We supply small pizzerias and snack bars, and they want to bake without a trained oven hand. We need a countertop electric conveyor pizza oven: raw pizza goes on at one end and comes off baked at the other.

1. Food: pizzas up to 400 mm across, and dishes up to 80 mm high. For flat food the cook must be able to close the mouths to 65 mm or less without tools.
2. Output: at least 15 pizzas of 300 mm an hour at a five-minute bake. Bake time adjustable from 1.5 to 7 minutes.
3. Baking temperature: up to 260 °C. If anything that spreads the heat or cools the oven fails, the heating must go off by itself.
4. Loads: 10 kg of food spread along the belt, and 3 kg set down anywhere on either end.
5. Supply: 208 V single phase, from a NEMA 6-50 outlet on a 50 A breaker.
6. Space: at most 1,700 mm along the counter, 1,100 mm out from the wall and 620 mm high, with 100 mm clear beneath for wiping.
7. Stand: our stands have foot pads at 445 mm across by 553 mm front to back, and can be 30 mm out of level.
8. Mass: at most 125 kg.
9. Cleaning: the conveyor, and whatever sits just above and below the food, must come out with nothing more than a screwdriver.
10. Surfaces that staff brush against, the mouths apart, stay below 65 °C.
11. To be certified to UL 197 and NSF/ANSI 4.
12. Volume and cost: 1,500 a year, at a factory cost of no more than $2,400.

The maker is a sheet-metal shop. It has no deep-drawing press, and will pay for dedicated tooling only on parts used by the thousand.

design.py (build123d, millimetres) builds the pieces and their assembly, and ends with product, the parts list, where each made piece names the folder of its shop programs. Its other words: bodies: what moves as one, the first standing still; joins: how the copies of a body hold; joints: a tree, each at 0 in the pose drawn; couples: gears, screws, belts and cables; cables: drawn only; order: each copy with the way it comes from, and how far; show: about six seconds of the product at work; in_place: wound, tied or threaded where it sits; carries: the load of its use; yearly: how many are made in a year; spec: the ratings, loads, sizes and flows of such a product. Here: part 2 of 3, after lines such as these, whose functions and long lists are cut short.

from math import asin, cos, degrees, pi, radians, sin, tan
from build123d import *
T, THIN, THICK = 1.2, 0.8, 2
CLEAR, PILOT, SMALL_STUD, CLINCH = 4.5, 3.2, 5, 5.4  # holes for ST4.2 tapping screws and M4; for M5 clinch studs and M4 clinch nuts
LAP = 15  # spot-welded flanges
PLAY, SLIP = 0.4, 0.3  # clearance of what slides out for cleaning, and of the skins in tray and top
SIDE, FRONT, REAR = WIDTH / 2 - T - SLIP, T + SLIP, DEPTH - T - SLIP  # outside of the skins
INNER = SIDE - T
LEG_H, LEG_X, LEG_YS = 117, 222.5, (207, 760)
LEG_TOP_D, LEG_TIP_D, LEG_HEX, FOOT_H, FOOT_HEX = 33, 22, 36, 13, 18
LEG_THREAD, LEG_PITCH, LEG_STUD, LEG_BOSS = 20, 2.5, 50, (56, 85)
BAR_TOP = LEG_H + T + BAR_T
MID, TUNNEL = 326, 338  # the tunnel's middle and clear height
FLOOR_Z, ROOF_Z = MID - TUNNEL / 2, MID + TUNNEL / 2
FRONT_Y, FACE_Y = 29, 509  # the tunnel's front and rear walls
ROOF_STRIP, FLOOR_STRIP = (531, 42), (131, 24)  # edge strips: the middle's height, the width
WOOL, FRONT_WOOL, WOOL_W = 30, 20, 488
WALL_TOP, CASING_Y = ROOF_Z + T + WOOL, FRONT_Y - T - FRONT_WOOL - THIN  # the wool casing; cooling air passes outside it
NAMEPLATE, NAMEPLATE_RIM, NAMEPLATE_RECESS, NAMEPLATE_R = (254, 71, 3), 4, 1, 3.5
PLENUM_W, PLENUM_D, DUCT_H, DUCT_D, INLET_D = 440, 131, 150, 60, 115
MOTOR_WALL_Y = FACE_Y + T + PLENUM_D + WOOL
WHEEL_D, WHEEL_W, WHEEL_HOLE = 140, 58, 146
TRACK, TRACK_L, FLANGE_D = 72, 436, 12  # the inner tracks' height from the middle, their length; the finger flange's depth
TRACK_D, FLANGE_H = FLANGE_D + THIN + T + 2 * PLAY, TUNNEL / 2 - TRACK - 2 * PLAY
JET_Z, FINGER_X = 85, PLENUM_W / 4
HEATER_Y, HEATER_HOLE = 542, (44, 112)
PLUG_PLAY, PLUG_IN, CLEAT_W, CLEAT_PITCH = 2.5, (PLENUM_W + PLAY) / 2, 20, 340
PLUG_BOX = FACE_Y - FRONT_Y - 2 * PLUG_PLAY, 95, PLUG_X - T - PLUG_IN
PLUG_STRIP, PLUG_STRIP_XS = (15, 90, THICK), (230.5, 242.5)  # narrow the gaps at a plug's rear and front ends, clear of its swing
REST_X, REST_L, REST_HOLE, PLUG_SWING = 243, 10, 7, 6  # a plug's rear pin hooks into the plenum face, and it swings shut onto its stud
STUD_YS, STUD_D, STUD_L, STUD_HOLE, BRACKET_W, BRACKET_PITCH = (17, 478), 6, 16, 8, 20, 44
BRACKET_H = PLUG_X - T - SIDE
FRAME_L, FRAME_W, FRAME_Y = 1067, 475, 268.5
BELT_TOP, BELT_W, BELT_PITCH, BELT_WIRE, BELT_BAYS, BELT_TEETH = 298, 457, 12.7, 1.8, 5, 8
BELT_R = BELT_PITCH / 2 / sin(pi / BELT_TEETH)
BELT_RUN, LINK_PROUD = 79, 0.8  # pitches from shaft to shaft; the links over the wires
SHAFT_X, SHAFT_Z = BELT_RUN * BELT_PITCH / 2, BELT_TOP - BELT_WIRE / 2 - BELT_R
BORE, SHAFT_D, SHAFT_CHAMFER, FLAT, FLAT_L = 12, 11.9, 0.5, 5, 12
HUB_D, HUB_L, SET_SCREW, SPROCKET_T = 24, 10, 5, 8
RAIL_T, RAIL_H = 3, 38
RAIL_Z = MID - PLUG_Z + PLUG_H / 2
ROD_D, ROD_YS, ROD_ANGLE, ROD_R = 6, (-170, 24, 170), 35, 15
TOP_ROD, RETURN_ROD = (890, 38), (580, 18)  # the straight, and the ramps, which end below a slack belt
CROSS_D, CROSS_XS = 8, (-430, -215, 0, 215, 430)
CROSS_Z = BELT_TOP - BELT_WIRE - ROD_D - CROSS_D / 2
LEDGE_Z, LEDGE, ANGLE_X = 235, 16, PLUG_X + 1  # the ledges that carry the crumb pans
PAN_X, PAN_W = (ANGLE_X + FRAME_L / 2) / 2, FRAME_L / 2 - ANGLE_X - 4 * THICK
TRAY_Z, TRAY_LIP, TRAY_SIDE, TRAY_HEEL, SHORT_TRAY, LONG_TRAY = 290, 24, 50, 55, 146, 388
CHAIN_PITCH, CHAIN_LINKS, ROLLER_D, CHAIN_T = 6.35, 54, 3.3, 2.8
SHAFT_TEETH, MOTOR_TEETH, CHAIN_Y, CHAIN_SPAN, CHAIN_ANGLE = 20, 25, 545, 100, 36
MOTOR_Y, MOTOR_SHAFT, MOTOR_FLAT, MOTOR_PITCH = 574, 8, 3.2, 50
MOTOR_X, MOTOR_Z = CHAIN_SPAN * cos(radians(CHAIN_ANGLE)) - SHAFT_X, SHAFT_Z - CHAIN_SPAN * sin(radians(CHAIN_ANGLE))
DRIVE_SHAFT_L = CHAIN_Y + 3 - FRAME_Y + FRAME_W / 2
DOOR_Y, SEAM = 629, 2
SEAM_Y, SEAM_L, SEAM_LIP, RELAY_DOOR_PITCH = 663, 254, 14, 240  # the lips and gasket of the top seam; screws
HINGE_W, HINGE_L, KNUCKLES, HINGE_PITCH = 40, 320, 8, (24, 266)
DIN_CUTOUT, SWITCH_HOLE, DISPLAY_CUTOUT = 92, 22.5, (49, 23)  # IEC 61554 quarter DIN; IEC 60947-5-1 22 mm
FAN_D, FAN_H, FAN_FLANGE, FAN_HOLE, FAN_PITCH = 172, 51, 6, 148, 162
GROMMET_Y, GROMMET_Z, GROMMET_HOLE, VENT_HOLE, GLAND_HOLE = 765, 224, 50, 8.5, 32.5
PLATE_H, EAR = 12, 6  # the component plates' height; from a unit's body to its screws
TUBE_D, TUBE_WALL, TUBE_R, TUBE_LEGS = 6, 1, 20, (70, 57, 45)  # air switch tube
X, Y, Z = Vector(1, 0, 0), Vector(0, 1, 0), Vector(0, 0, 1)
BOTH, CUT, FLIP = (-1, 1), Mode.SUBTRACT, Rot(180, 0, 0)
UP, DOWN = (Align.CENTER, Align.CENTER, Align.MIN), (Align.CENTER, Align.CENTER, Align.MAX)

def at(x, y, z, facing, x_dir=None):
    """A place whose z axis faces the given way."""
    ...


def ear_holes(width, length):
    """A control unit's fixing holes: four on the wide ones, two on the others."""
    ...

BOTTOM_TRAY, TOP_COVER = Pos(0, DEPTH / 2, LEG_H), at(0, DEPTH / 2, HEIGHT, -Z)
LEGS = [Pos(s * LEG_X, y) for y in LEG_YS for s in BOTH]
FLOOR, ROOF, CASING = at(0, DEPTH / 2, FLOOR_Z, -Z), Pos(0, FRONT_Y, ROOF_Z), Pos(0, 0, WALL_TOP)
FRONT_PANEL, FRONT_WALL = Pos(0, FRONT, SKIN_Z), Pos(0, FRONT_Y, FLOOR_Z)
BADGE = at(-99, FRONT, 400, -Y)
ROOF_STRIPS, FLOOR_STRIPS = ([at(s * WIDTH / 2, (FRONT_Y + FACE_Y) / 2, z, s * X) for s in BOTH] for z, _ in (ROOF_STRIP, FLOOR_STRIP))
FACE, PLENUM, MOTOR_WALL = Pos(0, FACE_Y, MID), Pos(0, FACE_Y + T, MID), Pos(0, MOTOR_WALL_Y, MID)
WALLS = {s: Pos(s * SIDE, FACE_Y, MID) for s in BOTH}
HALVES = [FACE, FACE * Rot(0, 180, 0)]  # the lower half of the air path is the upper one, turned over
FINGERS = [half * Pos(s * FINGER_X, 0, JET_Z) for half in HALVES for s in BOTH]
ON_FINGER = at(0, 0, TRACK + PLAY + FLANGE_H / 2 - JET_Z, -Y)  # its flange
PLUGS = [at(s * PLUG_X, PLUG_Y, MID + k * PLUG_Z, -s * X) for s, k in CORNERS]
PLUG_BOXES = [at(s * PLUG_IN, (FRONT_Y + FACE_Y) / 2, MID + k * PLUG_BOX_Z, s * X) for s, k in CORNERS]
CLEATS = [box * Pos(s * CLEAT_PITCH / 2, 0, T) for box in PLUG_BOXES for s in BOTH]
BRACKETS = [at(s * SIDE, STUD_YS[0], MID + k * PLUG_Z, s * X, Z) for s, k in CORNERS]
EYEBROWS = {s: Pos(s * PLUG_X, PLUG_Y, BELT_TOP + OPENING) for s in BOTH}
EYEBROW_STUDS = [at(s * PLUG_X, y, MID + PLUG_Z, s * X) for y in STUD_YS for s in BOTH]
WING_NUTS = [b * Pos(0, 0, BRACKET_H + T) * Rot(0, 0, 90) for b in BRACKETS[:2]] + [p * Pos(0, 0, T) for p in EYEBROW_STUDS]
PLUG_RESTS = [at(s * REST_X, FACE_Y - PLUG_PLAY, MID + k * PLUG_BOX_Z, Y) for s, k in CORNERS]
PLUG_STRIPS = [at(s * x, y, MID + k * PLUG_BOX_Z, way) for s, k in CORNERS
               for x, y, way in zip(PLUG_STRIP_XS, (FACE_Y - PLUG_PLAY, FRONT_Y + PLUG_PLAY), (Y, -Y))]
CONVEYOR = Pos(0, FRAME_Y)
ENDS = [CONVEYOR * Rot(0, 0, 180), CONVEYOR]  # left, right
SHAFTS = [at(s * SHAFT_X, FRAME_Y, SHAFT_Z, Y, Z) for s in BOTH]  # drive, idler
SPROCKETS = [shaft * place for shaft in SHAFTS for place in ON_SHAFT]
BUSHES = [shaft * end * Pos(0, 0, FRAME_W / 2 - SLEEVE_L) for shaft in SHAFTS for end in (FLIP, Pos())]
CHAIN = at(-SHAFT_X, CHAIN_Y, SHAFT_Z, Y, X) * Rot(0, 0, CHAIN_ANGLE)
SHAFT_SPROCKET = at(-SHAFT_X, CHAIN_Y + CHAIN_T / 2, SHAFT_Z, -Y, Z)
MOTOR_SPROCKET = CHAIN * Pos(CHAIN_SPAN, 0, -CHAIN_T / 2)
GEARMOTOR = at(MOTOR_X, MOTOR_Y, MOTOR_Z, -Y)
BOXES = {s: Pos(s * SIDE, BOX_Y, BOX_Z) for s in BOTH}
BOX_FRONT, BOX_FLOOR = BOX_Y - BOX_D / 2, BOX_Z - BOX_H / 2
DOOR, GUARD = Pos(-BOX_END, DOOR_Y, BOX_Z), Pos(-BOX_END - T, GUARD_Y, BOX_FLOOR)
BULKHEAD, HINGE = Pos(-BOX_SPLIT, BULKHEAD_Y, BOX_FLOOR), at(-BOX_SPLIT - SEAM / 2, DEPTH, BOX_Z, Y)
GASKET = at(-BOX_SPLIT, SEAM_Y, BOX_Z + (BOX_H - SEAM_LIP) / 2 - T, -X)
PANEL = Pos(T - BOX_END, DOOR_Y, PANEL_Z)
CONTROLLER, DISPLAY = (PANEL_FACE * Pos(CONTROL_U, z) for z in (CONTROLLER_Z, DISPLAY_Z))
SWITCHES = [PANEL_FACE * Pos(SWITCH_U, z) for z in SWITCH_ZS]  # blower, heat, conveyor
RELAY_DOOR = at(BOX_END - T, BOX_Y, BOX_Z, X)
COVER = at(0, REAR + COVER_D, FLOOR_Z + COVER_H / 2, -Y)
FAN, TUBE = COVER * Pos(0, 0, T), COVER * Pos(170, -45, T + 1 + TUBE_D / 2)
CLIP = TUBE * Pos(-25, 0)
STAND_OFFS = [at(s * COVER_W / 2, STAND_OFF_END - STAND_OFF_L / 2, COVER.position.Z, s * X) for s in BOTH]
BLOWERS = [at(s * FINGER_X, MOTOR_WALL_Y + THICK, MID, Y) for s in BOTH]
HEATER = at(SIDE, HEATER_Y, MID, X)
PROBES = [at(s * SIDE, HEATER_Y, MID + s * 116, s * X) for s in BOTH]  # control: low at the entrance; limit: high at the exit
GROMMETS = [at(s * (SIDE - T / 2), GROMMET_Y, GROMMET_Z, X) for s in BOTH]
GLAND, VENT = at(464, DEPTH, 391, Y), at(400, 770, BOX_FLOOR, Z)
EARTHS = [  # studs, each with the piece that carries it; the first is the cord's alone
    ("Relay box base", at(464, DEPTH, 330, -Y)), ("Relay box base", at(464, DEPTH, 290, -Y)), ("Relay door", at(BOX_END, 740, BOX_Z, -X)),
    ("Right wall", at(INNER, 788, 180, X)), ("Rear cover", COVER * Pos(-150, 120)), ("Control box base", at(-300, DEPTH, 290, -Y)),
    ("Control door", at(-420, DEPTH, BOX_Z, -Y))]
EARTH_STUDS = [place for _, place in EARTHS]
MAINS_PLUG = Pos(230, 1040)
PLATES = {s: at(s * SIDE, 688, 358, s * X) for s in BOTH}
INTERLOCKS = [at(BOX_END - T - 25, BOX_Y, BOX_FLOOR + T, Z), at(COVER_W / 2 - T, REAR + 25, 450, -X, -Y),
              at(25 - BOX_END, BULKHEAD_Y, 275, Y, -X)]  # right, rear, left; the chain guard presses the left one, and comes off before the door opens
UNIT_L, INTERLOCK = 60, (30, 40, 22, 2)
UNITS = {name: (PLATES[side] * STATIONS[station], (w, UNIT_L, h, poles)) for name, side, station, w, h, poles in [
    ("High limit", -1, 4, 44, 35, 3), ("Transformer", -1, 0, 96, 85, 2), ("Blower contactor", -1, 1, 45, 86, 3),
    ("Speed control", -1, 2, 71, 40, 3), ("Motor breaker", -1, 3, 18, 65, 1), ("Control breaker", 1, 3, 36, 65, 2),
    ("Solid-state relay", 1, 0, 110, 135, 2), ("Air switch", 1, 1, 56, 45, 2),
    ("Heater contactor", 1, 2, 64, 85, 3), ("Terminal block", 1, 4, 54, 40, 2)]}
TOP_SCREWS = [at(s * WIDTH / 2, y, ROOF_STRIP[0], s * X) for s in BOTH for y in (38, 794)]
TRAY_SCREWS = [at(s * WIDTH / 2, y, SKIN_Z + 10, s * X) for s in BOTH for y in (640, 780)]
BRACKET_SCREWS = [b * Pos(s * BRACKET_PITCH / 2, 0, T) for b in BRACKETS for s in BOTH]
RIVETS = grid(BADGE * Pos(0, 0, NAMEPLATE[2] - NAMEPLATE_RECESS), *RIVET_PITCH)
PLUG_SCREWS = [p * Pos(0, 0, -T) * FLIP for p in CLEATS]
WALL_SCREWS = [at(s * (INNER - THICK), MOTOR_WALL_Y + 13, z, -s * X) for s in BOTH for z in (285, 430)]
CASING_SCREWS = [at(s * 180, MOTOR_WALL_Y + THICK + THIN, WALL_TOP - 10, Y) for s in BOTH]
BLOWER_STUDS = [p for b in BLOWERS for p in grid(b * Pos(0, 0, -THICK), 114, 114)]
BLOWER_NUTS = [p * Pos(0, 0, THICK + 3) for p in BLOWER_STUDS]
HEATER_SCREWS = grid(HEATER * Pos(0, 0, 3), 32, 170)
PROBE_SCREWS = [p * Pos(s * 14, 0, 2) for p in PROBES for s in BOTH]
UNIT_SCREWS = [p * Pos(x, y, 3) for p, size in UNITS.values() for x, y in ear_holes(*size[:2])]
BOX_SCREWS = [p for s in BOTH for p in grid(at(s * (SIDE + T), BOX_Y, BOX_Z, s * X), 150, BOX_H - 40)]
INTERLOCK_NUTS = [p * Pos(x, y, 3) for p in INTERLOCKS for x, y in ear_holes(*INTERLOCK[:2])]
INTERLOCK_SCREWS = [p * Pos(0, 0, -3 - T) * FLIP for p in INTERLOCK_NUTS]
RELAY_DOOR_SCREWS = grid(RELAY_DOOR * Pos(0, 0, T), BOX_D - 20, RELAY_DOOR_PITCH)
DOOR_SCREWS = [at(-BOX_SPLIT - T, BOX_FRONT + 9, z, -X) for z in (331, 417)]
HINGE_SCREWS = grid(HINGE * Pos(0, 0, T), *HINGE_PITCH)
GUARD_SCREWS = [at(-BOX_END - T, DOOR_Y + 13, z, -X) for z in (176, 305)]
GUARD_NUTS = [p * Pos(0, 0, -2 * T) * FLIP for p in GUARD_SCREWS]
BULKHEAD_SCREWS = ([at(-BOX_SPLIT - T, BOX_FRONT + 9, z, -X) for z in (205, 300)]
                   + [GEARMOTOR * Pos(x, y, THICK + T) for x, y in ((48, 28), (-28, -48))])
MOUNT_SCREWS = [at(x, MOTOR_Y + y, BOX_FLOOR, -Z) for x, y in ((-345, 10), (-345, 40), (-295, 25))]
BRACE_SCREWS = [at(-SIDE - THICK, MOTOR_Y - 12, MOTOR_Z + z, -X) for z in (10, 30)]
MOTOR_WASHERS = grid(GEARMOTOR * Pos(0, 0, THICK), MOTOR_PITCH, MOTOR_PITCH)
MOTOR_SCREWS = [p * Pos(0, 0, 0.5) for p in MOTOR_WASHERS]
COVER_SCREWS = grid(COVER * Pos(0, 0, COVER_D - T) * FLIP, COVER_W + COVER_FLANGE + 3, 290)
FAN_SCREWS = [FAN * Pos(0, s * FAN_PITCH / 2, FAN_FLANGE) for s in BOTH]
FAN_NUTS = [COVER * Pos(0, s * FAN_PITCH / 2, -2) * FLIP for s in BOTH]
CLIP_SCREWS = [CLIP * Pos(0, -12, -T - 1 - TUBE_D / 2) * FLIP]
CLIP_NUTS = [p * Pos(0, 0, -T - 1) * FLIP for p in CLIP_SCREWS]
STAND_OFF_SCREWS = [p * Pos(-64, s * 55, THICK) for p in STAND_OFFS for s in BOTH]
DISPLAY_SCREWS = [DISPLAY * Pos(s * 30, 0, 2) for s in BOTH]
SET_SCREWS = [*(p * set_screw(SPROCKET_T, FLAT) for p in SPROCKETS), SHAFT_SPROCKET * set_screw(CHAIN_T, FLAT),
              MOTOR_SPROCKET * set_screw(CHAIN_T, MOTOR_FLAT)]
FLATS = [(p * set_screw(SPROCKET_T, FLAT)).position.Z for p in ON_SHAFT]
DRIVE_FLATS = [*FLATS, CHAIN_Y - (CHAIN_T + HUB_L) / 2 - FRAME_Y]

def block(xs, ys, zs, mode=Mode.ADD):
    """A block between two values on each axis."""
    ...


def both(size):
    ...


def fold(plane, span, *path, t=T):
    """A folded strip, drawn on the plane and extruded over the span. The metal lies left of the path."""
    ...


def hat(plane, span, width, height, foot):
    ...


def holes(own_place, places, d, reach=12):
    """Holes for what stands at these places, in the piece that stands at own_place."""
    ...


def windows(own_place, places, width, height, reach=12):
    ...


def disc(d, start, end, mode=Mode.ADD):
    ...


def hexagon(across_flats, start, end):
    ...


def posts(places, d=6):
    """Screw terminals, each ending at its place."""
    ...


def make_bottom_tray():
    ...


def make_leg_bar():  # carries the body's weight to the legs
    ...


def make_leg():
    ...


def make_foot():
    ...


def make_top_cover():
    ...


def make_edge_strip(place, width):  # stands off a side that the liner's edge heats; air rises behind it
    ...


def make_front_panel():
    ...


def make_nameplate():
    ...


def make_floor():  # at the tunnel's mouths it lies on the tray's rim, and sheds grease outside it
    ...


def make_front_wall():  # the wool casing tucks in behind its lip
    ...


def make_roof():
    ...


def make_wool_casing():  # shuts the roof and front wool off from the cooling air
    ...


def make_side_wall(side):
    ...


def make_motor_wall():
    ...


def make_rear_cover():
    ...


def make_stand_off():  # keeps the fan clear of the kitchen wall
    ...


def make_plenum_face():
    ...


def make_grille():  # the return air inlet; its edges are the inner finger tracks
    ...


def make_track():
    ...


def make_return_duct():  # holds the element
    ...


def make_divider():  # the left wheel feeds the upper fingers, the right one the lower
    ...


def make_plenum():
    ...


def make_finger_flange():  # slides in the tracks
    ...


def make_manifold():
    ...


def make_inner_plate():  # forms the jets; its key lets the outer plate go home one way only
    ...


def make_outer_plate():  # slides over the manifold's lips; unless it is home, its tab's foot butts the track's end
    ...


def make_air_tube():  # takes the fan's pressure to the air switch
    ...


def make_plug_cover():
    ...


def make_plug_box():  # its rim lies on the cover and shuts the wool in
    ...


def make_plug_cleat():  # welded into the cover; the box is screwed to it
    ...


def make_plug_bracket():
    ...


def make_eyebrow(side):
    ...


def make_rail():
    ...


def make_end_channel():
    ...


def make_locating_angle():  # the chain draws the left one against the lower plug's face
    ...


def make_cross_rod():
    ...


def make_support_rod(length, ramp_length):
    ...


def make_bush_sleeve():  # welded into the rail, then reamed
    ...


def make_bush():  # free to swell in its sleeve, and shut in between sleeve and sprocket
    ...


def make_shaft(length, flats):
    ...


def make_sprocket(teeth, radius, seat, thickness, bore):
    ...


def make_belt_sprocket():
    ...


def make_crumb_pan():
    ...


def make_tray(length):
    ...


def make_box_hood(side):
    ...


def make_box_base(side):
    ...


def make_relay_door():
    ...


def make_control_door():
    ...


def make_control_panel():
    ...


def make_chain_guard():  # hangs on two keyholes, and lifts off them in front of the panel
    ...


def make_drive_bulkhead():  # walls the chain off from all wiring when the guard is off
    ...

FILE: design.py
def make_motor_mount():  # on the box's floor, braced to the wall; slotted to tension the chain
    low, foot_x, wall_x = BOX_FLOOR + T - MOTOR_Z, -320 - MOTOR_X, -SIDE - MOTOR_X
    with BuildPart() as mount:
        block((-40, foot_x + 35), (low + 2 * THICK, 38), (0, THICK))
        fold(Plane.YZ, (foot_x - 35, foot_x + 35), (low + LAP, THICK), (low, THICK), (low, -50), t=THICK)
        fold(Plane.XZ, (-38, 0), (foot_x, 0), (wall_x, 0), (wall_x, 24), t=THICK)
        with BuildSketch():
            SlotOverall(20, 14)
            with GridLocations(MOTOR_PITCH, MOTOR_PITCH, 2, 2):
                SlotOverall(11.5, 5.5)
        extrude(amount=THICK, mode=CUT)
        holes(GEARMOTOR, MOUNT_SCREWS + BULKHEAD_SCREWS, PILOT)
        holes(GEARMOTOR, BRACE_SCREWS, CLEAR, reach=4)
    return mount.part

def make_component_plate():  # stands off the warm wall
    with BuildPart() as plate:
        hat(Plane.XZ, both(190), 196, PLATE_H, 13)
        holes(PLATES[-1], UNIT_SCREWS, PILOT)
    return plate.part


# ---------------------------------------------------------------- bought: insulation

def make_wool(place, xs, ys, zs):
    """A mineral wool slab, cut round all that passes through it."""
    with BuildPart() as slab:
        block(xs, ys, zs)
        holes(place, TRAY_SCREWS + BOX_SCREWS + BRACE_SCREWS + HEATER_SCREWS + PROBE_SCREWS + CASING_SCREWS, 6)
        holes(place, PLUG_RESTS, REST_HOLE + 2)
        holes(place, PROBES, 6, reach=40)
        holes(place, BLOWERS, WHEEL_HOLE, reach=40)
        windows(place, [HEATER], *HEATER_HOLE, reach=40)
    return slab.part


def make_slab(*size, cleats=(), radius=0):
    with BuildPart() as slab:
        Box(*size, align=UP)
        if radius:
            fillet(slab.edges().filter_by(Axis.X), radius)
        for x in cleats:
            block((x - 10, x + 27), both(CLEAT_W + 2), (0, size[2]), CUT)
    return slab.part


# ---------------------------------------------------------------- bought: fasteners

def make_screw(d, length, head_d, head_h, point):
    with BuildPart() as screw:
        disc(head_d, 0, head_h)
        fillet(screw.edges().sort_by(Axis.Z)[-1], head_h / 2)
        with Locations((0, 0, head_h)):
            Box(d, d / 5, head_h, mode=CUT)
            Box(d / 5, d, head_h, mode=CUT)
        disc(d, point - length, 0)
        with Locations((0, 0, -length)):
            Cone(d / 2 - point / 2, d / 2, point, align=UP)
    return screw.part


def make_pin(d, start, end, bore=0):
    with BuildPart() as pin:
        disc(d, start, end)
        if bore:
            Hole(bore / 2)
    return pin.part


def make_weld_stud(length):  # ISO 13918, for capacitor-discharge welding
    with BuildPart() as stud:
        disc(STUD_D + 1.5, 0, 0.8)
        disc(STUD_D, 0, length)
        chamfer(stud.edges().sort_by(Axis.Z)[-1], 0.6)
    return stud.part


def make_clinch_nut():
    with BuildPart() as nut:
        disc(7.9, 0, 2)
        disc(CLINCH, -0.9, 0)
        Hole(2)
    return nut.part


def make_hinge_leaf():
    r, knuckle = 2.25 * T, HINGE_L / KNUCKLES
    with BuildPart() as leaf:
        block((r, HINGE_W / 2), both(HINGE_L), (0, T))
        for k in range(0, KNUCKLES, 2):
            with Locations((0, (k + 0.5) * knuckle - HINGE_L / 2, 0)):
                Box(HINGE_W / 2, knuckle - PLAY, T, align=(Align.MIN, Align.CENTER, Align.MIN))
                with Locations((0, 0, r)):
                    Cylinder(r, knuckle - PLAY, rotation=(90, 0, 0))
        holes(HINGE, HINGE_SCREWS, CLEAR)
    return leaf.part


def make_rivet(grip):
    with BuildPart() as rivet:
        disc(5.2, 0, 1.8)
        disc(5.2, -grip - 1.8, -grip)
        fillet([rivet.edges().sort_by(Axis.Z)[i] for i in (0, -1)], 1.7)
        disc(3, -grip, 0)
    return rivet.part


def make_nut(across_flats, height, d, collar=0):
    with BuildPart() as nut:
        hexagon(across_flats, 0, height)
        if collar:
            disc(across_flats - 0.5, height, height + collar)
        Hole(d / 2)
    return nut.part


def make_wing_nut():
    with BuildPart() as nut:
        Cone(6.5, 5, 17, align=UP)
        with BuildSketch(Plane.XZ):
            Polygon((-6, 0), (6, 0), (11, 8), (11, 22), (-11, 22), (-11, 8), align=None)
            fillet(vertices().group_by(Axis.Y)[-1], 3)
        extrude(amount=3.5, both=True)
        disc(STUD_D, 0, 19, CUT)
    return nut.part


# ---------------------------------------------------------------- bought: belt and drive

def make_belt():  # straight wires between six rows of links
    run = [(k * BELT_PITCH - SHAFT_X, BELT_R) for k in range(BELT_RUN)]
    turn = [(SHAFT_X + BELT_R * sin(k * 2 * pi / BELT_TEETH), BELT_R * cos(k * 2 * pi / BELT_TEETH)) for k in range(BELT_TEETH // 2)]
    link = 2 * BELT_WIRE
    with BuildPart() as belt:
        with BuildSketch(*[Plane.XY.offset((k / BELT_BAYS - 0.5) * (BELT_W - link)) for k in range(BELT_BAYS + 1)]):
            SlotCenterToCenter(2 * SHAFT_X, 2 * BELT_R + 2 * LINK_PROUD + BELT_WIRE)
            SlotCenterToCenter(2 * SHAFT_X, 2 * BELT_R - 2 * LINK_PROUD - BELT_WIRE, mode=CUT)
        extrude(amount=link / 2, both=True)
        with Locations(*[(s * x, s * y) for s in BOTH for x, y in run + turn]):
            Cylinder(BELT_WIRE / 2, BELT_W - link)
    return belt.part

def chain_radius(teeth):
    return teeth * CHAIN_PITCH / 2 / pi


def make_chain():  # rollers between two endless side plates
    small, large = chain_radius(SHAFT_TEETH), chain_radius(MOTOR_TEETH)
    side = Vector(0, 1).rotate(Axis.Z, degrees(asin((large - small) / CHAIN_SPAN)))
    a, b = side * small, side * large + X * CHAIN_SPAN
    with BuildLine() as path:
        RadiusArc((-small, 0), a, small)
        Line(a, b)
        ThreePointArc(b, (CHAIN_SPAN + large, 0), (b.X, -b.Y))
        Line((b.X, -b.Y), (a.X, -a.Y))
        RadiusArc((a.X, -a.Y), (-small, 0), small)
    with BuildPart() as chain:
        with BuildSketch(*[Plane.XY.offset(s * 2.1) for s in BOTH]):
            for grow, mode in ((2.9, Mode.ADD), (-2.9, CUT)):
                add(Face(path.wire().offset_2d(grow)), mode=mode)
        extrude(amount=0.4, both=True)
        with Locations([path.wire() @ (k / CHAIN_LINKS) for k in range(CHAIN_LINKS)]):
            Cylinder(ROLLER_D / 2, 4.2)
    return chain.part


def make_chain_sprocket(teeth, bore):
    return make_sprocket(teeth, chain_radius(teeth), ROLLER_D / 2 + 0.2, CHAIN_T, bore)


MOTOR_POSTS = [at(s * 16, 0, -151, -Z) for s in BOTH] + [at(0, 0, -171, -Z)]  # armature, speed pick-up


def make_gearmotor():
    with BuildPart() as motor:
        Box(70, 70, 46, align=DOWN)
        fillet(motor.edges().filter_by(Axis.Z), 6)
        disc(57, -146, -46)
        disc(20, -166, -146)
        posts(MOTOR_POSTS)
        disc(MOTOR_SHAFT + 0.1, -15, 0, CUT)
        with GridLocations(MOTOR_PITCH, MOTOR_PITCH, 2, 2):
            Hole(2.5, 12)
    return motor.part


def make_gearmotor_shaft():
    with BuildPart() as shaft:
        disc(MOTOR_SHAFT - 0.05, -15, 33)
        block((MOTOR_FLAT, MOTOR_SHAFT), both(MOTOR_SHAFT), (14, 33), CUT)
    return shaft.part


# ---------------------------------------------------------------- bought: blowers, fan and heater

BLOWER_POSTS = [at(s * 10, 48, z, Y) for z in (90, 60) for s in BOTH]  # winding, centrifugal switch
FAN_POSTS = [at(FAN_D / 2 + 4, s * 8, 40, X) for s in BOTH]
HEATER_POSTS = [at(0, s * 30, 28, Z) for s in BOTH]
PROBE_POSTS = [at(s * 3, 0, 22, Z) for s in BOTH]

def make_blower_motor():
    with BuildPart() as motor:
        disc(178, 0, 3)
        disc(WHEEL_HOLE - 2, -THICK - WOOL - T, 0)  # insulated plug
        disc(90, 3, 118)
        block(both(36), (-70, -40), (30, 100))  # run capacitor
        posts(BLOWER_POSTS)
        disc(10.1, -40, 20, CUT)
        holes(BLOWERS[0], BLOWER_STUDS, SMALL_STUD + 0.5)
    return motor.part


def make_blower_wheel():
    back = -THICK - WOOL - T - 8
    with BuildPart() as wheel:
        disc(10, back, 20)
        disc(WHEEL_D, back - 1, back)
        disc(WHEEL_D, back - WHEEL_W - 1, back - WHEEL_W)
        disc(INLET_D, back - WHEEL_W - 1, back - WHEEL_W, CUT)
        with Locations((0, 0, back - 1)), PolarLocations((WHEEL_D + INLET_D) / 4, 24):
            Box(11, 0.8, WHEEL_W - 1, rotation=(0, 0, 30), align=DOWN)
    return wheel.part


def make_fan():
    with BuildPart() as fan:
        disc(FAN_D, 0, FAN_H)
        for s in BOTH:  # room for the screws
            block(both(40), (s * (FAN_HOLE / 2 + 2.5), s * FAN_D), (FAN_FLANGE, FAN_H), CUT)
        disc(FAN_HOLE + 2, 0, FAN_H, CUT)
        disc(60, 41, FAN_H)
        with Locations((0, 0, FAN_H - 4)):
            Box(FAN_HOLE + 6, 6, 4, align=UP)
            Box(6, FAN_HOLE + 6, 4, align=UP)
        disc(8.1, 41, 48, CUT)
        posts(FAN_POSTS, 4)
        holes(FAN, FAN_SCREWS, CLEAR)
    return fan.part


def make_fan_rotor():
    with BuildPart() as rotor:
        disc(60, 5, 40)
        disc(8, 40, 48)
        with Locations((0, 0, 22)), PolarLocations(49, 5):
            Box(42, 44, 1.5, rotation=(35, 0, 0))
    return rotor.part


def make_fan_guard():
    with BuildPart() as guard:
        with BuildSketch():
            for radius in range(74, 8, -9):
                Circle(radius + 1)
                Circle(radius - 1, mode=CUT)
            Rectangle(FAN_HOLE, 3)
            SlotCenterToCenter(FAN_PITCH, 9, rotation=90)
        extrude(amount=-2)
        holes(COVER, FAN_SCREWS, CLEAR)
    return guard.part


def make_tube_clip():
    with BuildPart() as clip:
        Cylinder(TUBE_D / 2 + 1, 10, rotation=(0, 90, 0))
        block(both(10), (-17, 0), (-TUBE_D / 2 - 1, -TUBE_D / 2))
        Cylinder(TUBE_D / 2, 10, rotation=(0, 90, 0), mode=CUT)
        holes(CLIP, CLIP_SCREWS, CLEAR)
    return clip.part


def make_heater():
    with BuildPart() as heater:
        Box(54, 200, 3, align=UP)
        Box(HEATER_HOLE[0] - 2, HEATER_HOLE[1] - 2, SIDE - PLENUM_W / 2, align=DOWN)
        for place in GridLocations(15, 60, 3, 2):  # six hairpins, 5 W/cm2
            with BuildLine() as hairpin:
                FilletPolyline(*[(place * Pos(0, y, z)).position for y, z in ((-15, 0), (-15, -455), (15, -455), (15, 0))], radius=14)
            with BuildSketch(hairpin.wire() ^ 0):
                Circle(4.25)
            sweep()
        with Locations(HEATER_POSTS):
            Cylinder(6, 25, align=DOWN)
        holes(HEATER, HEATER_SCREWS, CLEAR)
    return heater.part


def make_thermocouple():
    with BuildPart() as probe:
        with BuildSketch():
            SlotOverall(40, 14)
        extrude(amount=2)
        disc(5, -64, 0)
        disc(12, 2, 17)
        posts(PROBE_POSTS, 3)
        holes(PROBES[0], PROBE_SCREWS, CLEAR)
    return probe.part


# ---------------------------------------------------------------- bought: controls

CONTROLLER_POSTS = [at(16 * i, s * 30, -100, -Z) for s in BOTH for i in range(-2, 2)]
SWITCH_POSTS = [at(x, s * 8, -45, -Z) for x in (-5, 5) for s in BOTH]  # two contacts
DISPLAY_POSTS = [at(0, 0, -30, -Z)]


def make_controller():
    with BuildPart() as controller:
        Box(96, 96, 6, align=UP)
        fillet(controller.edges().filter_by(Axis.Z), 2)
        Box(DIN_CUTOUT - 0.6, DIN_CUTOUT - 0.6, 95, align=DOWN)
        with Locations((-6, 24, 6)):
            Box(54, 17, 2, mode=CUT)
        with Locations((0, -22, 6)), GridLocations(18, 15, 4, 2):
            Box(16, 13, 2)
        posts(CONTROLLER_POSTS)
    return controller.part


def make_controller_clip():
    with BuildPart() as clip:
        Box(104, 104, 8, align=DOWN)
        Box(DIN_CUTOUT - 0.6, DIN_CUTOUT - 0.6, 8, align=DOWN, mode=CUT)
    return clip.part


def make_display():
    with BuildPart() as display:
        Box(54, 26, 4, align=UP)
        with BuildSketch():
            SlotOverall(68, 9)
        extrude(amount=2)
        Box(DISPLAY_CUTOUT[0] - 1, DISPLAY_CUTOUT[1] - 1, 25, align=DOWN)
        with Locations((-6, -1, 4)):
            Box(32, 13, 2, mode=CUT)
        with Locations((19, 0, 4)), GridLocations(0, 11, 1, 2):
            Box(9, 9, 3)
        posts(DISPLAY_POSTS)
        holes(DISPLAY, DISPLAY_SCREWS, 3.2)
    return display.part


def make_selector():
    with BuildPart() as selector:
        disc(30, 0, 6)
        fillet(selector.edges().sort_by(Axis.Z)[-1], 1.5)
        disc(22, -16, 0)
        disc(10.2, -8, 6, CUT)
    return selector.part


def make_knob():
    with BuildPart() as knob:
        disc(10, -8, 6.2)
        disc(24, 6.2, 10)
        with BuildSketch(Plane.XY.offset(10)):
            SlotOverall(23, 7)
        extrude(amount=12, taper=3)
    return knob.part


def make_contact_block():
    with BuildPart() as contacts:
        disc(30, -20, -T)
        block(both(20), both(28), (-40, -20))
        disc(22, -18, 0, CUT)
        posts(SWITCH_POSTS)
    return contacts.part


def unit_posts(width, length, height, poles):
    return [Pos((i - (poles - 1) / 2) * width / poles, s * (length / 2 - 8), height + 5) for s in BOTH for i in range(poles)]


def make_unit(width, length, height, poles, fins=0, plunger=False):
    """A control unit with fixing ears and two rows of terminals."""
    with BuildPart() as unit:
        Box(width, length, height, align=UP)
        with Locations(ear_holes(width, length)):
            Box(16, 2 * EAR, 3, align=UP)
            Hole(CLEAR / 2)
        posts(unit_posts(width, length, height, poles))
        if fins:
            with Locations((0, 0, 8)), GridLocations(width / 2 + 4, 0, 2, 1), Locations(*[(0, 0, 8 * k) for k in range(fins)]):
                Box(width / 2, length, 5, align=UP, mode=CUT)
        if plunger:
            with Locations(at(0, 0, height / 2, X)):
                Cylinder(4, 25, align=UP)
    return unit.part


def make_grommet():
    with BuildPart() as grommet:
        disc(GROMMET_HOLE, -T / 2, T / 2)
        for s in BOTH:
            disc(GROMMET_HOLE + 4, s * T / 2, s * 3)
        Hole(GROMMET_HOLE / 2 - 3)
    return grommet.part


def make_nipple():  # opens the air switch's low side to the kitchen
    with BuildPart() as nipple:
        hexagon(13, -3, 0)
        disc(8, 0, 8)
        disc(5, 8, 20)
        Hole(1.5)
    return nipple.part


def make_gland():
    with BuildPart() as gland:
        hexagon(38, 0, 7)
        disc(36, 7, 32)
        fillet(gland.edges().sort_by(Axis.Z)[-1], 6)
        disc(32, -11, 0)
        Hole(10)
    return gland.part


def make_mains_plug():  # NEMA 6-50P
    with BuildPart() as plug:
        disc(64, 0, 36)
        block((0, 55), both(32), (0, 36))
        with Locations((4, -13, 36), (4, 13, 36)):
            Box(10, 2.5, 33, align=UP)
        with Locations((-16, 0, 36)):
            Cylinder(3.2, 36, align=UP)
    return plug.part


def make_pizza():  # 12 in, in the tunnel
    with BuildPart() as pizza:
        disc(300, 0, 16)
        disc(264, 10, 16, CUT)
        fillet(pizza.edges().group_by(Axis.Z)[-1], 5)
    return pizza.part


if __name__ == "__main__":
    screw = make_screw(4.2, 9.5, 8, 3.5, 3.4)
    small_stud, m4_nut, m5_nut = make_pin(SMALL_STUD, 0, 16), make_nut(7, 3.2, 4, 1.8), make_nut(8, 4.7, 5, 1.5)
    stud, wing_nut, belt_sprocket = make_weld_stud(STUD_L), make_wing_nut(), make_belt_sprocket()
    m4_screw, hinge_leaf, end_cover = make_screw(4, 10, 8, 3.1, 0.5), make_hinge_leaf(), make_plug_cover()
    leg, foot, flange, manifold, inner, outer = (make_leg(), make_foot(), make_finger_flange(), make_manifold(),
                                                 make_inner_plate(), make_outer_plate())
    front_wool = make_slab(WOOL_W, FRONT_WOOL, WALL_TOP - FLOOR_Z - T, radius=T)
    plug_wool = make_slab(PLUG_BOX[0] - 4 * T, PLUG_BOX[1] - 4 * T, PLUG_BOX[2] - T, cleats=both(CLEAT_PITCH))
    unit = {name: place * make_unit(*size, fins=11 * (name == "Solid-state relay")) for name, (place, size) in UNITS.items()}

    def put(piece, places):
        return [place * piece for place in places]

    assembly = Compound(children=[
        BOTTOM_TRAY * make_bottom_tray(),  # Bottom tray-1
        *put(make_edge_strip(FLOOR_STRIPS[0], FLOOR_STRIP[1]), FLOOR_STRIPS),  # Floor strip
        *put(make_leg_bar(), [Pos(0, y, LEG_H + T) for y in LEG_YS]),  # Leg bar
        *put(make_pin(LEG_THREAD, -LEG_STUD, 0), [p * Pos(0, 0, BAR_TOP) for p in LEGS]),  # Leg stud
        *put(leg, [p * Pos(0, 0, FOOT_H) for p in LEGS]),  # Leg
        *put(foot, LEGS),  # Foot
        FLOOR * make_wool(FLOOR, both(2 * INNER - 4 * T), both(REAR - FRONT - 6 * T), (T, FLOOR_Z - BAR_TOP)),  # Floor wool-1
        FLOOR * make_floor(),  # Floor-1
        FRONT_WALL * make_front_wall(),  # Front wall-1
        ROOF * make_roof(),  # Roof-1
        FACE * make_plenum_face(),  # Plenum face-1
        *put(make_weld_stud(REST_L), PLUG_RESTS),  # Plug rest
        FACE * Pos(0, -TRACK_D) * make_grille(),  # Grille-1
        *put(make_track(), [p * Pos(0, -FLANGE_D - PLAY, TUNNEL / 2) for p in HALVES]),  # Track
        PLENUM * make_return_duct(),  # Return duct-1
        PLENUM * Pos(0, DUCT_D) * make_divider(),  # Divider-1
        PLENUM * make_plenum(),  # Plenum-1
        WALLS[-1] * make_wool(WALLS[-1], (2 * T, SIDE - PLENUM_W / 2 - T), (4 * T, T + PLENUM_D), both(TUNNEL)),  # Left wool-1
        WALLS[1] * make_wool(WALLS[1], (PLENUM_W / 2 + T - SIDE, -2 * T), (4 * T, T + PLENUM_D), both(TUNNEL)),  # Right wool-1
        MOTOR_WALL * make_wool(MOTOR_WALL, both(2 * INNER), (-WOOL, 0), both(TUNNEL)),  # Rear wool-1
        ROOF * make_wool(ROOF, both(WOOL_W), (2 * T, MOTOR_WALL_Y - FRONT_Y), (T, T + WOOL)),  # Roof wool-1
        Pos(0, FRONT_Y - T - FRONT_WOOL / 2, FLOOR_Z + T) * front_wool,  # Front wool-1
        CASING * make_wool_casing(),  # Wool casing-1
        *put(screw, CASING_SCREWS),  # Casing screw
        MOTOR_WALL * make_motor_wall(),  # Motor wall-1
        *put(screw, WALL_SCREWS),  # Wall screw
        WALLS[-1] * make_side_wall(-1),  # Left wall-1
        WALLS[1] * make_side_wall(1),  # Right wall-1
        *put(make_component_plate(), PLATES.values()),  # Component plate
        FRONT_PANEL * make_front_panel(),  # Front panel-1
        BADGE * make_nameplate(),  # Nameplate-1
        *put(make_rivet(NAMEPLATE[2] - NAMEPLATE_RECESS + T), RIVETS),  # Rivet
        *put(make_plug_bracket(), BRACKETS),  # Plug bracket
        *put(stud, [p * Pos(0, 0, BRACKET_H) for p in BRACKETS]),  # Plug stud
        *put(screw, BRACKET_SCREWS),  # Bracket screw
        *put(screw, TRAY_SCREWS),  # Base screw
        TOP_COVER * make_top_cover(),  # Top cover-1
        *put(make_edge_strip(ROOF_STRIPS[0], ROOF_STRIP[1]), ROOF_STRIPS),  # Roof strip
        *put(screw, TOP_SCREWS),  # Top screw
        *put(make_blower_motor(), BLOWERS),  # Blower motor
        *put(make_blower_wheel(), BLOWERS),  # Blower wheel
        *put(small_stud, BLOWER_STUDS),  # Blower stud
        *put(m5_nut, BLOWER_NUTS),  # Blower nut
        HEATER * make_heater(),  # Heating element-1
        *put(screw, HEATER_SCREWS),  # Element screw
        *put(make_thermocouple(), PROBES),  # Thermocouple
        *put(screw, PROBE_SCREWS),  # Probe screw
        *put(make_grommet(), GROMMETS),  # Grommet
        unit["High limit"],  # High limit-1
        unit["Transformer"],  # Transformer-1
        unit["Blower contactor"],  # Blower contactor-1
        unit["Speed control"],  # Speed control-1
        unit["Motor breaker"],  # Motor breaker-1
        unit["Control breaker"],  # Control breaker-1
        unit["Solid-state relay"],  # Solid-state relay-1
        unit["Air switch"],  # Air switch-1
        unit["Heater contactor"],  # Heater contactor-1
        unit["Terminal block"],  # Terminal block-1
        *put(screw, UNIT_SCREWS),  # Unit screw
        BOXES[-1] * make_box_base(-1),  # Control box base-1
        BOXES[-1] * make_box_hood(-1),  # Control box hood-1
        BOXES[1] * make_box_base(1),  # Relay box base-1
        BOXES[1] * make_box_hood(1),  # Relay box hood-1
        *put(screw, BOX_SCREWS),  # Box screw
        *put(make_unit(*INTERLOCK, plunger=True), INTERLOCKS),  # Interlock
        *put(m4_screw, INTERLOCK_SCREWS),  # Interlock screw
        *put(m4_nut, INTERLOCK_NUTS),  # Interlock nut
        *put(small_stud, EARTH_STUDS),  # Earth stud
        *put(make_pin(10, 0, 1, 5.3), [p * Pos(0, 0, T) for p in EARTH_STUDS]),  # Earth washer
        *put(m5_nut, [p * Pos(0, 0, T + 1) for p in EARTH_STUDS]),  # Earth nut
        VENT * make_nipple(),  # Hose nipple-1
        VENT * Pos(0, 0, T) * make_nut(13, 4, 8),  # Nipple nut-1
        GLAND * make_gland(),  # Cord gland-1
        GLAND * Pos(0, 0, -T - 6) * make_nut(38, 6, 32),  # Gland nut-1
        MAINS_PLUG * make_mains_plug(),  # Mains plug-1

        RELAY_DOOR * make_relay_door(),  # Relay door-1
        *put(screw, RELAY_DOOR_SCREWS),  # Relay door screw
        GEARMOTOR * make_motor_mount(),  # Motor mount-1
        *put(screw, MOUNT_SCREWS),  # Mount screw
        *put(screw, BRACE_SCREWS),  # Brace screw
        GEARMOTOR * make_gearmotor(),  # Gearmotor-1
        GEARMOTOR * Rot(0, 0, -CHAIN_ANGLE) * make_gearmotor_shaft(),  # Gearmotor shaft-1
        *put(make_pin(10, 0, 0.5, 5.3), MOTOR_WASHERS),  # Motor washer
        *put(make_screw(5, 10, 9.5, 3.7, 0.6), MOTOR_SCREWS),  # Motor screw
        MOTOR_SPROCKET * make_chain_sprocket(MOTOR_TEETH, MOTOR_SHAFT),  # Motor sprocket-1
        BULKHEAD * make_drive_bulkhead(),  # Drive bulkhead-1
        *put(screw, BULKHEAD_SCREWS),  # Bulkhead screw
        GASKET * make_slab(SEAM_L, SEAM_LIP - 2 * T, SEAM),  # Door gasket-1
        HINGE * hinge_leaf,  # Box hinge leaf-1

        HINGE * Rot(0, 0, 180) * hinge_leaf,  # Door hinge leaf-1
        *put(screw, HINGE_SCREWS),  # Hinge screw
        DOOR * make_control_door(),  # Control door-1
        PANEL * make_control_panel(),  # Control panel-1
        CONTROLLER * make_controller(),  # Temperature controller-1
        CONTROLLER * Pos(0, 0, -T) * make_controller_clip(),  # Controller clip-1
        DISPLAY * make_display(),  # Speed display-1
        *put(make_screw(2.9, 6.5, 5.5, 2.4, 2.3), DISPLAY_SCREWS),  # Display screw
        *put(make_selector(), SWITCHES),  # Selector
        *put(make_knob(), [p * Rot(0, 0, 45) for p in SWITCHES]),  # Knob
        *put(make_contact_block(), SWITCHES),  # Switch block
        *put(screw, DOOR_SCREWS),  # Door screw
        GUARD * make_chain_guard(),  # Chain guard-1
        *put(m4_screw, GUARD_SCREWS),  # Guard screw
        *put(make_clinch_nut(), GUARD_NUTS),  # Guard nut
        COVER * make_rear_cover(),  # Rear cover-1
        FAN * make_fan(),  # Cooling fan-1
        FAN * make_fan_rotor(),  # Fan rotor-1
        COVER * make_fan_guard(),  # Fan guard-1
        *put(make_screw(4, 16, 8, 3.1, 0.5), FAN_SCREWS),  # Fan screw
        *put(m4_nut, FAN_NUTS),  # Fan nut
        TUBE * make_air_tube(),  # Air tube-1
        CLIP * make_tube_clip(),  # Tube clip-1
        *put(m4_screw, CLIP_SCREWS),  # Clip screw
        *put(m4_nut, CLIP_NUTS),  # Clip nut
        *put(screw, COVER_SCREWS),  # Cover screw
        *put(make_stand_off(), STAND_OFFS),  # Stand-off
        *put(screw, STAND_OFF_SCREWS),  # Stand-off screw
        *put(ON_FINGER * flange, FINGERS),  # Finger flange
        *put(manifold, FINGERS),  # Manifold
        *put(inner, FINGERS),  # Inner plate
        *put(outer, FINGERS),  # Outer plate
        *put(end_cover, PLUGS[:2]),  # Lower plug cover
        *put(end_cover, PLUGS[2:]),  # Upper plug cover
        *put(make_plug_box(), PLUG_BOXES),  # Plug box
        *put(make_slab(*PLUG_STRIP), PLUG_STRIPS),  # Plug strip
        *put(make_plug_cleat(), CLEATS),  # Plug cleat
        *put(plug_wool, [p * Pos(0, 0, T) for p in PLUG_BOXES]),  # Plug wool
        *put(screw, PLUG_SCREWS),  # Plug screw
        *put(stud, EYEBROW_STUDS[2:]),  # Eyebrow stud
        EYEBROWS[-1] * make_eyebrow(-1),  # Left eyebrow-1
        EYEBROWS[1] * make_eyebrow(1),  # Right eyebrow-1
        *put(wing_nut, WING_NUTS),  # Wing nut
        *put(make_rail(), [end * at(0, RAIL_T - FRAME_W / 2, RAIL_Z, -Y) for end in ENDS]),  # Rail
        *put(make_end_channel(), [end * Pos(FRAME_L / 2, 0, LEDGE_Z) for end in ENDS]),  # End channel
        *put(make_locating_angle(), [end * Pos(ANGLE_X, 0, LEDGE_Z) for end in ENDS]),  # Locating angle
        *put(make_cross_rod(), [CONVEYOR * at(x, 0, CROSS_Z, Y) for x in CROSS_XS]),  # Cross rod
        *put(make_support_rod(*TOP_ROD), [CONVEYOR * Pos(0, y, CROSS_Z + (CROSS_D + ROD_D) / 2) for y in ROD_YS]),  # Top rod
        *put(make_support_rod(*RETURN_ROD), [CONVEYOR * Pos(0, y, RAIL_Z + ROD_D / 2) for y in ROD_YS]),  # Return rod
        *put(make_bush_sleeve(), BUSHES),  # Bush sleeve
        *put(make_bush(), BUSHES),  # Bush
        SHAFTS[0] * make_shaft(DRIVE_SHAFT_L, DRIVE_FLATS),  # Drive shaft-1
        SHAFTS[1] * make_shaft(FRAME_W, FLATS),  # Idler shaft-1
        *put(belt_sprocket, SPROCKETS),  # Belt sprocket
        SHAFT_SPROCKET * make_chain_sprocket(SHAFT_TEETH, BORE),  # Shaft sprocket-1
        *put(make_pin(SET_SCREW, -6, 0), SET_SCREWS),  # Set screw
        at(0, FRAME_Y, SHAFT_Z, -Y) * make_belt(),  # Wire belt-1
        CHAIN * make_chain(),  # Chain-1
        *put(make_crumb_pan(), [CONVEYOR * Pos(s * PAN_X, -FRAME_W / 2, LEDGE_Z) for s in BOTH]),  # Crumb pan
        ENDS[0] * Pos(FRAME_L / 2, 0, TRAY_Z) * make_tray(SHORT_TRAY),  # Short tray-1
        ENDS[1] * Pos(FRAME_L / 2, 0, TRAY_Z) * make_tray(LONG_TRAY),  # Long tray-1
        CONVEYOR * Pos(30, 0, BELT_TOP + LINK_PROUD) * make_pizza(),  # Pizza-1
    ])


# ---------------------------------------------------------------- the product

SKINS = ["Bottom tray", "Top cover", "Front panel", "Left wall", "Right wall", "Rear cover", "Stand-off", "Outer plate",
         "Plug box", "Plug cleat", "Plug bracket", "Left eyebrow", "Right eyebrow", "Rail",
         "Plug strip", "Roof strip", "Floor strip",
         "End channel", "Locating angle", "Cross rod", "Top rod", "Return rod", "Crumb pan", "Short tray", "Long tray", "Control box base",
         "Control box hood", "Relay box base", "Relay box hood", "Relay door", "Control door", "Control panel", "Chain guard",
         "Drive bulkhead", "Bush sleeve"]
LINER = ["Floor", "Front wall", "Roof", "Plenum face", "Grille", "Track", "Return duct", "Divider", "Plenum", "Motor wall",
         "Finger flange", "Manifold", "Inner plate", "Motor mount", "Component plate", "Wool casing"]
SCREWS = {"Bracket": BRACKET_SCREWS, "Base": TRAY_SCREWS, "Top": TOP_SCREWS, "Element": HEATER_SCREWS,
          "Probe": PROBE_SCREWS, "Unit": UNIT_SCREWS, "Box": BOX_SCREWS, "Mount": MOUNT_SCREWS, "Brace": BRACE_SCREWS,
          "Relay door": RELAY_DOOR_SCREWS, "Door": DOOR_SCREWS, "Hinge": HINGE_SCREWS, "Bulkhead": BULKHEAD_SCREWS,
          "Cover": COVER_SCREWS, "Stand-off": STAND_OFF_SCREWS, "Wall": WALL_SCREWS, "Casing": CASING_SCREWS, "Plug": PLUG_SCREWS}
GEARMOTOR_UNIT = "gearmotor 90 V DC 20 W, 0.4 to 4 rpm, 10 Nm, with speed pick-up"
BLOWER_UNIT = "hot-air plug blower 208/230 V 60 Hz 120 W, 3400 rpm, 140 mm wheel, with run capacitor and centrifugal switch"
HINGE_UNIT = "stainless continuous hinge 40 x 320"
FAN_UNIT, SELECTOR_UNIT = "axial fan 172 x 51, 208/230 V 60 Hz 35 W, 295 CFM", "selector switch head 22 mm, two positions"


def made(name, material, finish="stainless steel", **more):
    return {name: {"folder": name.lower().replace(" ", "_").replace("-", "_"), "material": material, "finish": finish, **more}}


def bought(what, finish, grams, material="steel", **more):
    return {"bought": what, "finish": finish, "material": material, "grams": grams, **more}


def control(what, grams, finish="grey plastic", **more):  # the material is that of its housing
    return bought(what, finish, grams, "PBT-GF30 V0", **more)


def wool(thickness, grams):
    return bought(f"mineral wool blanket {thickness} mm, 650 C, cut to size and sealed in foil", "#c9b97a felt", grams, "mineral wool")


def thread(d, pitch, start, end, male=False):
    return {"male": male, "d": d, "pitch": pitch, "from": start, "to": end}


def hub_thread(thickness, bore):
    return [thread(SET_SCREW, 0.8, [HUB_D / 2, 0, thickness + HUB_L / 2], [bore / 2, 0, thickness + HUB_L / 2])]


def each(name, *numbers):
    return [f"{name}-{n}" for n in numbers]


def step(copies, way=Z, travel=60, **more):
    return {"put": [copies] if isinstance(copies, str) else copies, "from": way, "travel": travel, **more}


def group(name, steps, way=Z, travel=60, **more):
    return [{"group": name, "steps": steps}, step("@" + name, way, travel, **more)]


def facing(place):
    return place.z_axis.direction


def fit(name, places, *numbers, travel=15, sign=1):
    """Puts copies in along their own axes."""
    return [step(f"{name}-{n}", facing(places[n - 1]) * sign, travel) for n in numbers or range(1, len(places) + 1)]


def drive(name, *numbers):
    return fit(name + " screw", SCREWS[name], *numbers)


def interlock(n):
    pair, place = (2 * n - 1, 2 * n), INTERLOCKS[n - 1]
    way = [place.x_axis.direction * -6, facing(place) * 30]  # its plunger is drawn back first
    return [step(f"Interlock-{n}", path=way), *fit("Interlock screw", INTERLOCK_SCREWS, *pair), *fit("Interlock nut", INTERLOCK_NUTS, *pair)]


def earthed(piece, *welded_on):
    """Puts a piece: its earth studs are pressed in before anything is welded to it, and their nuts follow."""
    numbers = [n for n, (name, _) in enumerate(EARTHS, 1) if name == piece]
    studs, washers, nuts = (fit("Earth " + name, EARTH_STUDS, *numbers, travel=20, sign=s) for name, s in (("stud", -1), ("washer", 1), ("nut", 1)))
    return [step(piece + "-1"), *studs, *welded_on, *washers, *nuts]


def finger(n):
    return group(f"finger {n}", [step(f"Finger flange-{n}"), step(f"Manifold-{n}", -Y, 20), step(f"Inner plate-{n}", -Y, 20),
                                 step(f"Outer plate-{n}", -Y, 480)], X * FINGERS[n - 1].position.X / FINGER_X, 300)


def plug_cover(n):
    return f"Lower plug cover-{n}" if n < 3 else f"Upper plug cover-{n - 2}"


def end_plug(n):
    inward, pivot = facing(PLUGS[n - 1]), PLUG_RESTS[n - 1].position + Y * (PLUG_PLAY + T / 2)
    stud, swing = [step(f"Eyebrow stud-{n - 2}", -inward, 25)] if n > 2 else [], -inward.X * PLUG_SWING
    return group(f"plug {n}", [step(plug_cover(n)), *stud, step(each("Plug cleat", 2 * n - 1, 2 * n), inward), step(f"Plug wool-{n}", inward),
                               *group(f"plug box {n}", [step(f"Plug box-{n}"), step(f"Plug rest-{n}", Y),
                                                        *fit("Plug strip", PLUG_STRIPS, 2 * n - 1, 2 * n)], inward), *drive("Plug", 2 * n - 1, 2 * n)],
                 turn={"at": pivot, "axis": Z, "angle": swing}, path=[Y.rotate(Axis.Z, swing) * (1.5 - REST_L), inward * -70])


def hinge(name, place, **more):
    return {"name": name, "type": "hinge", "on": "oven", "moves": name, "at": place.position, "axis": facing(place), **more}


def slide(name, place, axis, span, **more):
    return {"name": name, "type": "slide", "on": "oven", "moves": name, "at": place.position, "axis": axis, "range": span, **more}


def wire(a, b, colour, d=2.5, via=()):
    """A lead between two terminals; it passes from one compartment to the next through the grommets."""
    start, end = ((p.position.X > SIDE) - (p.position.X < -SIDE) for p in (a, b))
    way = 1 if end > start else -1
    crossed = [g.position for g, s in zip(GROMMETS, BOTH) if (start == s) != (end == s)][::way]
    through = [*via, *[(g + X * way * run, X * way) for g in crossed for run in (-30, 30)]]
    return {"d": d, "finish": colour + " silicone", "through": [["oven", p, v] for p, v in [(a.position, facing(a)), *through, (b.position, -facing(b))]]}


def ends(place, own_posts):
    return [place * p for p in own_posts]


limit, transformer, blower_relay, speed, motor_breaker, breaker, ssr, air, heat_relay, mains = (
    ends(place, unit_posts(*size)) for place, size in UNITS.values())
right_lock, rear_lock, left_lock = (ends(p, unit_posts(*INTERLOCK)) for p in INTERLOCKS)
blower_switch, heat_switch, belt_switch = (ends(p, SWITCH_POSTS) for p in SWITCHES)
upper_blower, lower_blower = (ends(p, BLOWER_POSTS) for p in BLOWERS)
control_probe, limit_probe = (ends(p, PROBE_POSTS) for p in PROBES)
pid, motor, fan, element = ends(CONTROLLER, CONTROLLER_POSTS), ends(GEARMOTOR, MOTOR_POSTS), ends(FAN, FAN_POSTS), ends(HEATER, HEATER_POSTS)

cord_end, earth = GLAND * Pos(0, 0, -11) * FLIP, [p * Pos(0, 0, 10) for p in EARTH_STUDS]

HARNESS = [
    {**wire(at(*(MAINS_PLUG * Pos(55, 0, 18)).position, X), GLAND * Pos(0, 0, -11), "black", 20), "finish": "black rubber"},
    wire(cord_end, mains[2], "black", 6), wire(cord_end, mains[3], "red", 6), wire(cord_end, earth[0], "green", 5),
    *[wire(earth[a], earth[b], "green", 5) for a, b in ((1, 2), (1, 3), (3, 4), (3, 5), (5, 6))],  # body, boxes, doors and cover are bonded
    # heater, 36 A on the kitchen's 50 A breaker: both lines through the contactor, one of them through the solid-state relay
    *[wire(a, b, "black", 6) for a, b in [(mains[0], heat_relay[3]), (heat_relay[0], ssr[2]), (ssr[3], element[0])]],
    *[wire(a, b, "red", 6) for a, b in [(mains[1], heat_relay[4]), (heat_relay[1], element[1])]],
    # control lines: the breaker and three interlocks, then transformer, controller, blowers and fan
    *[wire(a, b, colour) for i, colour in enumerate(("black", "red")) for a, b in [
        (mains[i], breaker[i]), (breaker[i + 2], right_lock[i]), (right_lock[i + 2], rear_lock[i]), (rear_lock[i + 2], left_lock[i]),
        (left_lock[i + 2], blower_relay[i]), (blower_relay[i], transformer[i]), (transformer[i], pid[i]),
        (blower_relay[i + 3], upper_blower[i]), (upper_blower[i], lower_blower[i]), (lower_blower[i], fan[i]), (blower_relay[i + 3], limit[i])]],
    # blower contactor's coil, bridged by the controller while the oven cools
    *[wire(a, b, "orange") for a, b in [(pid[0], blower_switch[0]), (blower_switch[1], blower_relay[2]), (blower_relay[5], blower_relay[1]),
                                        (blower_switch[0], pid[2]), (pid[3], blower_switch[1])]],
    # heater contactor's coil, in series: high limit, the blower and heat switches, each blower's centrifugal switch, the cooling fan's air switch
    *[wire(a, b, "yellow") for a, b in [
        (limit[0], limit[2]), (limit[5], blower_switch[2]), (blower_switch[3], heat_switch[2]), (heat_switch[3], upper_blower[2]),
        (upper_blower[3], lower_blower[2]), (lower_blower[3], air[0]), (air[1], heat_relay[2]), (heat_relay[5], blower_relay[4])]],
    # the controller pulses the solid-state relay through the heat switch
    *[wire(a, b, "purple") for a, b in [(pid[4], heat_switch[0]), (heat_switch[1], ssr[0]), (ssr[1], pid[5])]],
    # conveyor
    *[wire(a, b, "brown") for a, b in [(transformer[2], belt_switch[0]), (belt_switch[1], speed[3]), (speed[4], belt_switch[3]),
                                       (belt_switch[2], transformer[3]), (speed[2], motor_breaker[1]), (motor_breaker[0], motor[0]), (motor[1], speed[1])]],
    wire(motor[2], speed[0], "grey", 4), wire(DISPLAY * DISPLAY_POSTS[0], speed[5], "grey", 4),
    # thermocouples; the control probe's leads rise clear of the chain drive
    *[wire(a, b, "white", 2, [(a.position + Z * 90 - X * 12, Z)]) for a, b in zip(control_probe, pid[6:])],
    *[wire(a, b, "white", 2) for a, b in zip(limit_probe, limit[3:5])],
    wire(TUBE * at(0, 0, 0, X), air[3], "white", 8), wire(air[2], VENT * Pos(0, 0, 20), "white", 8),
]
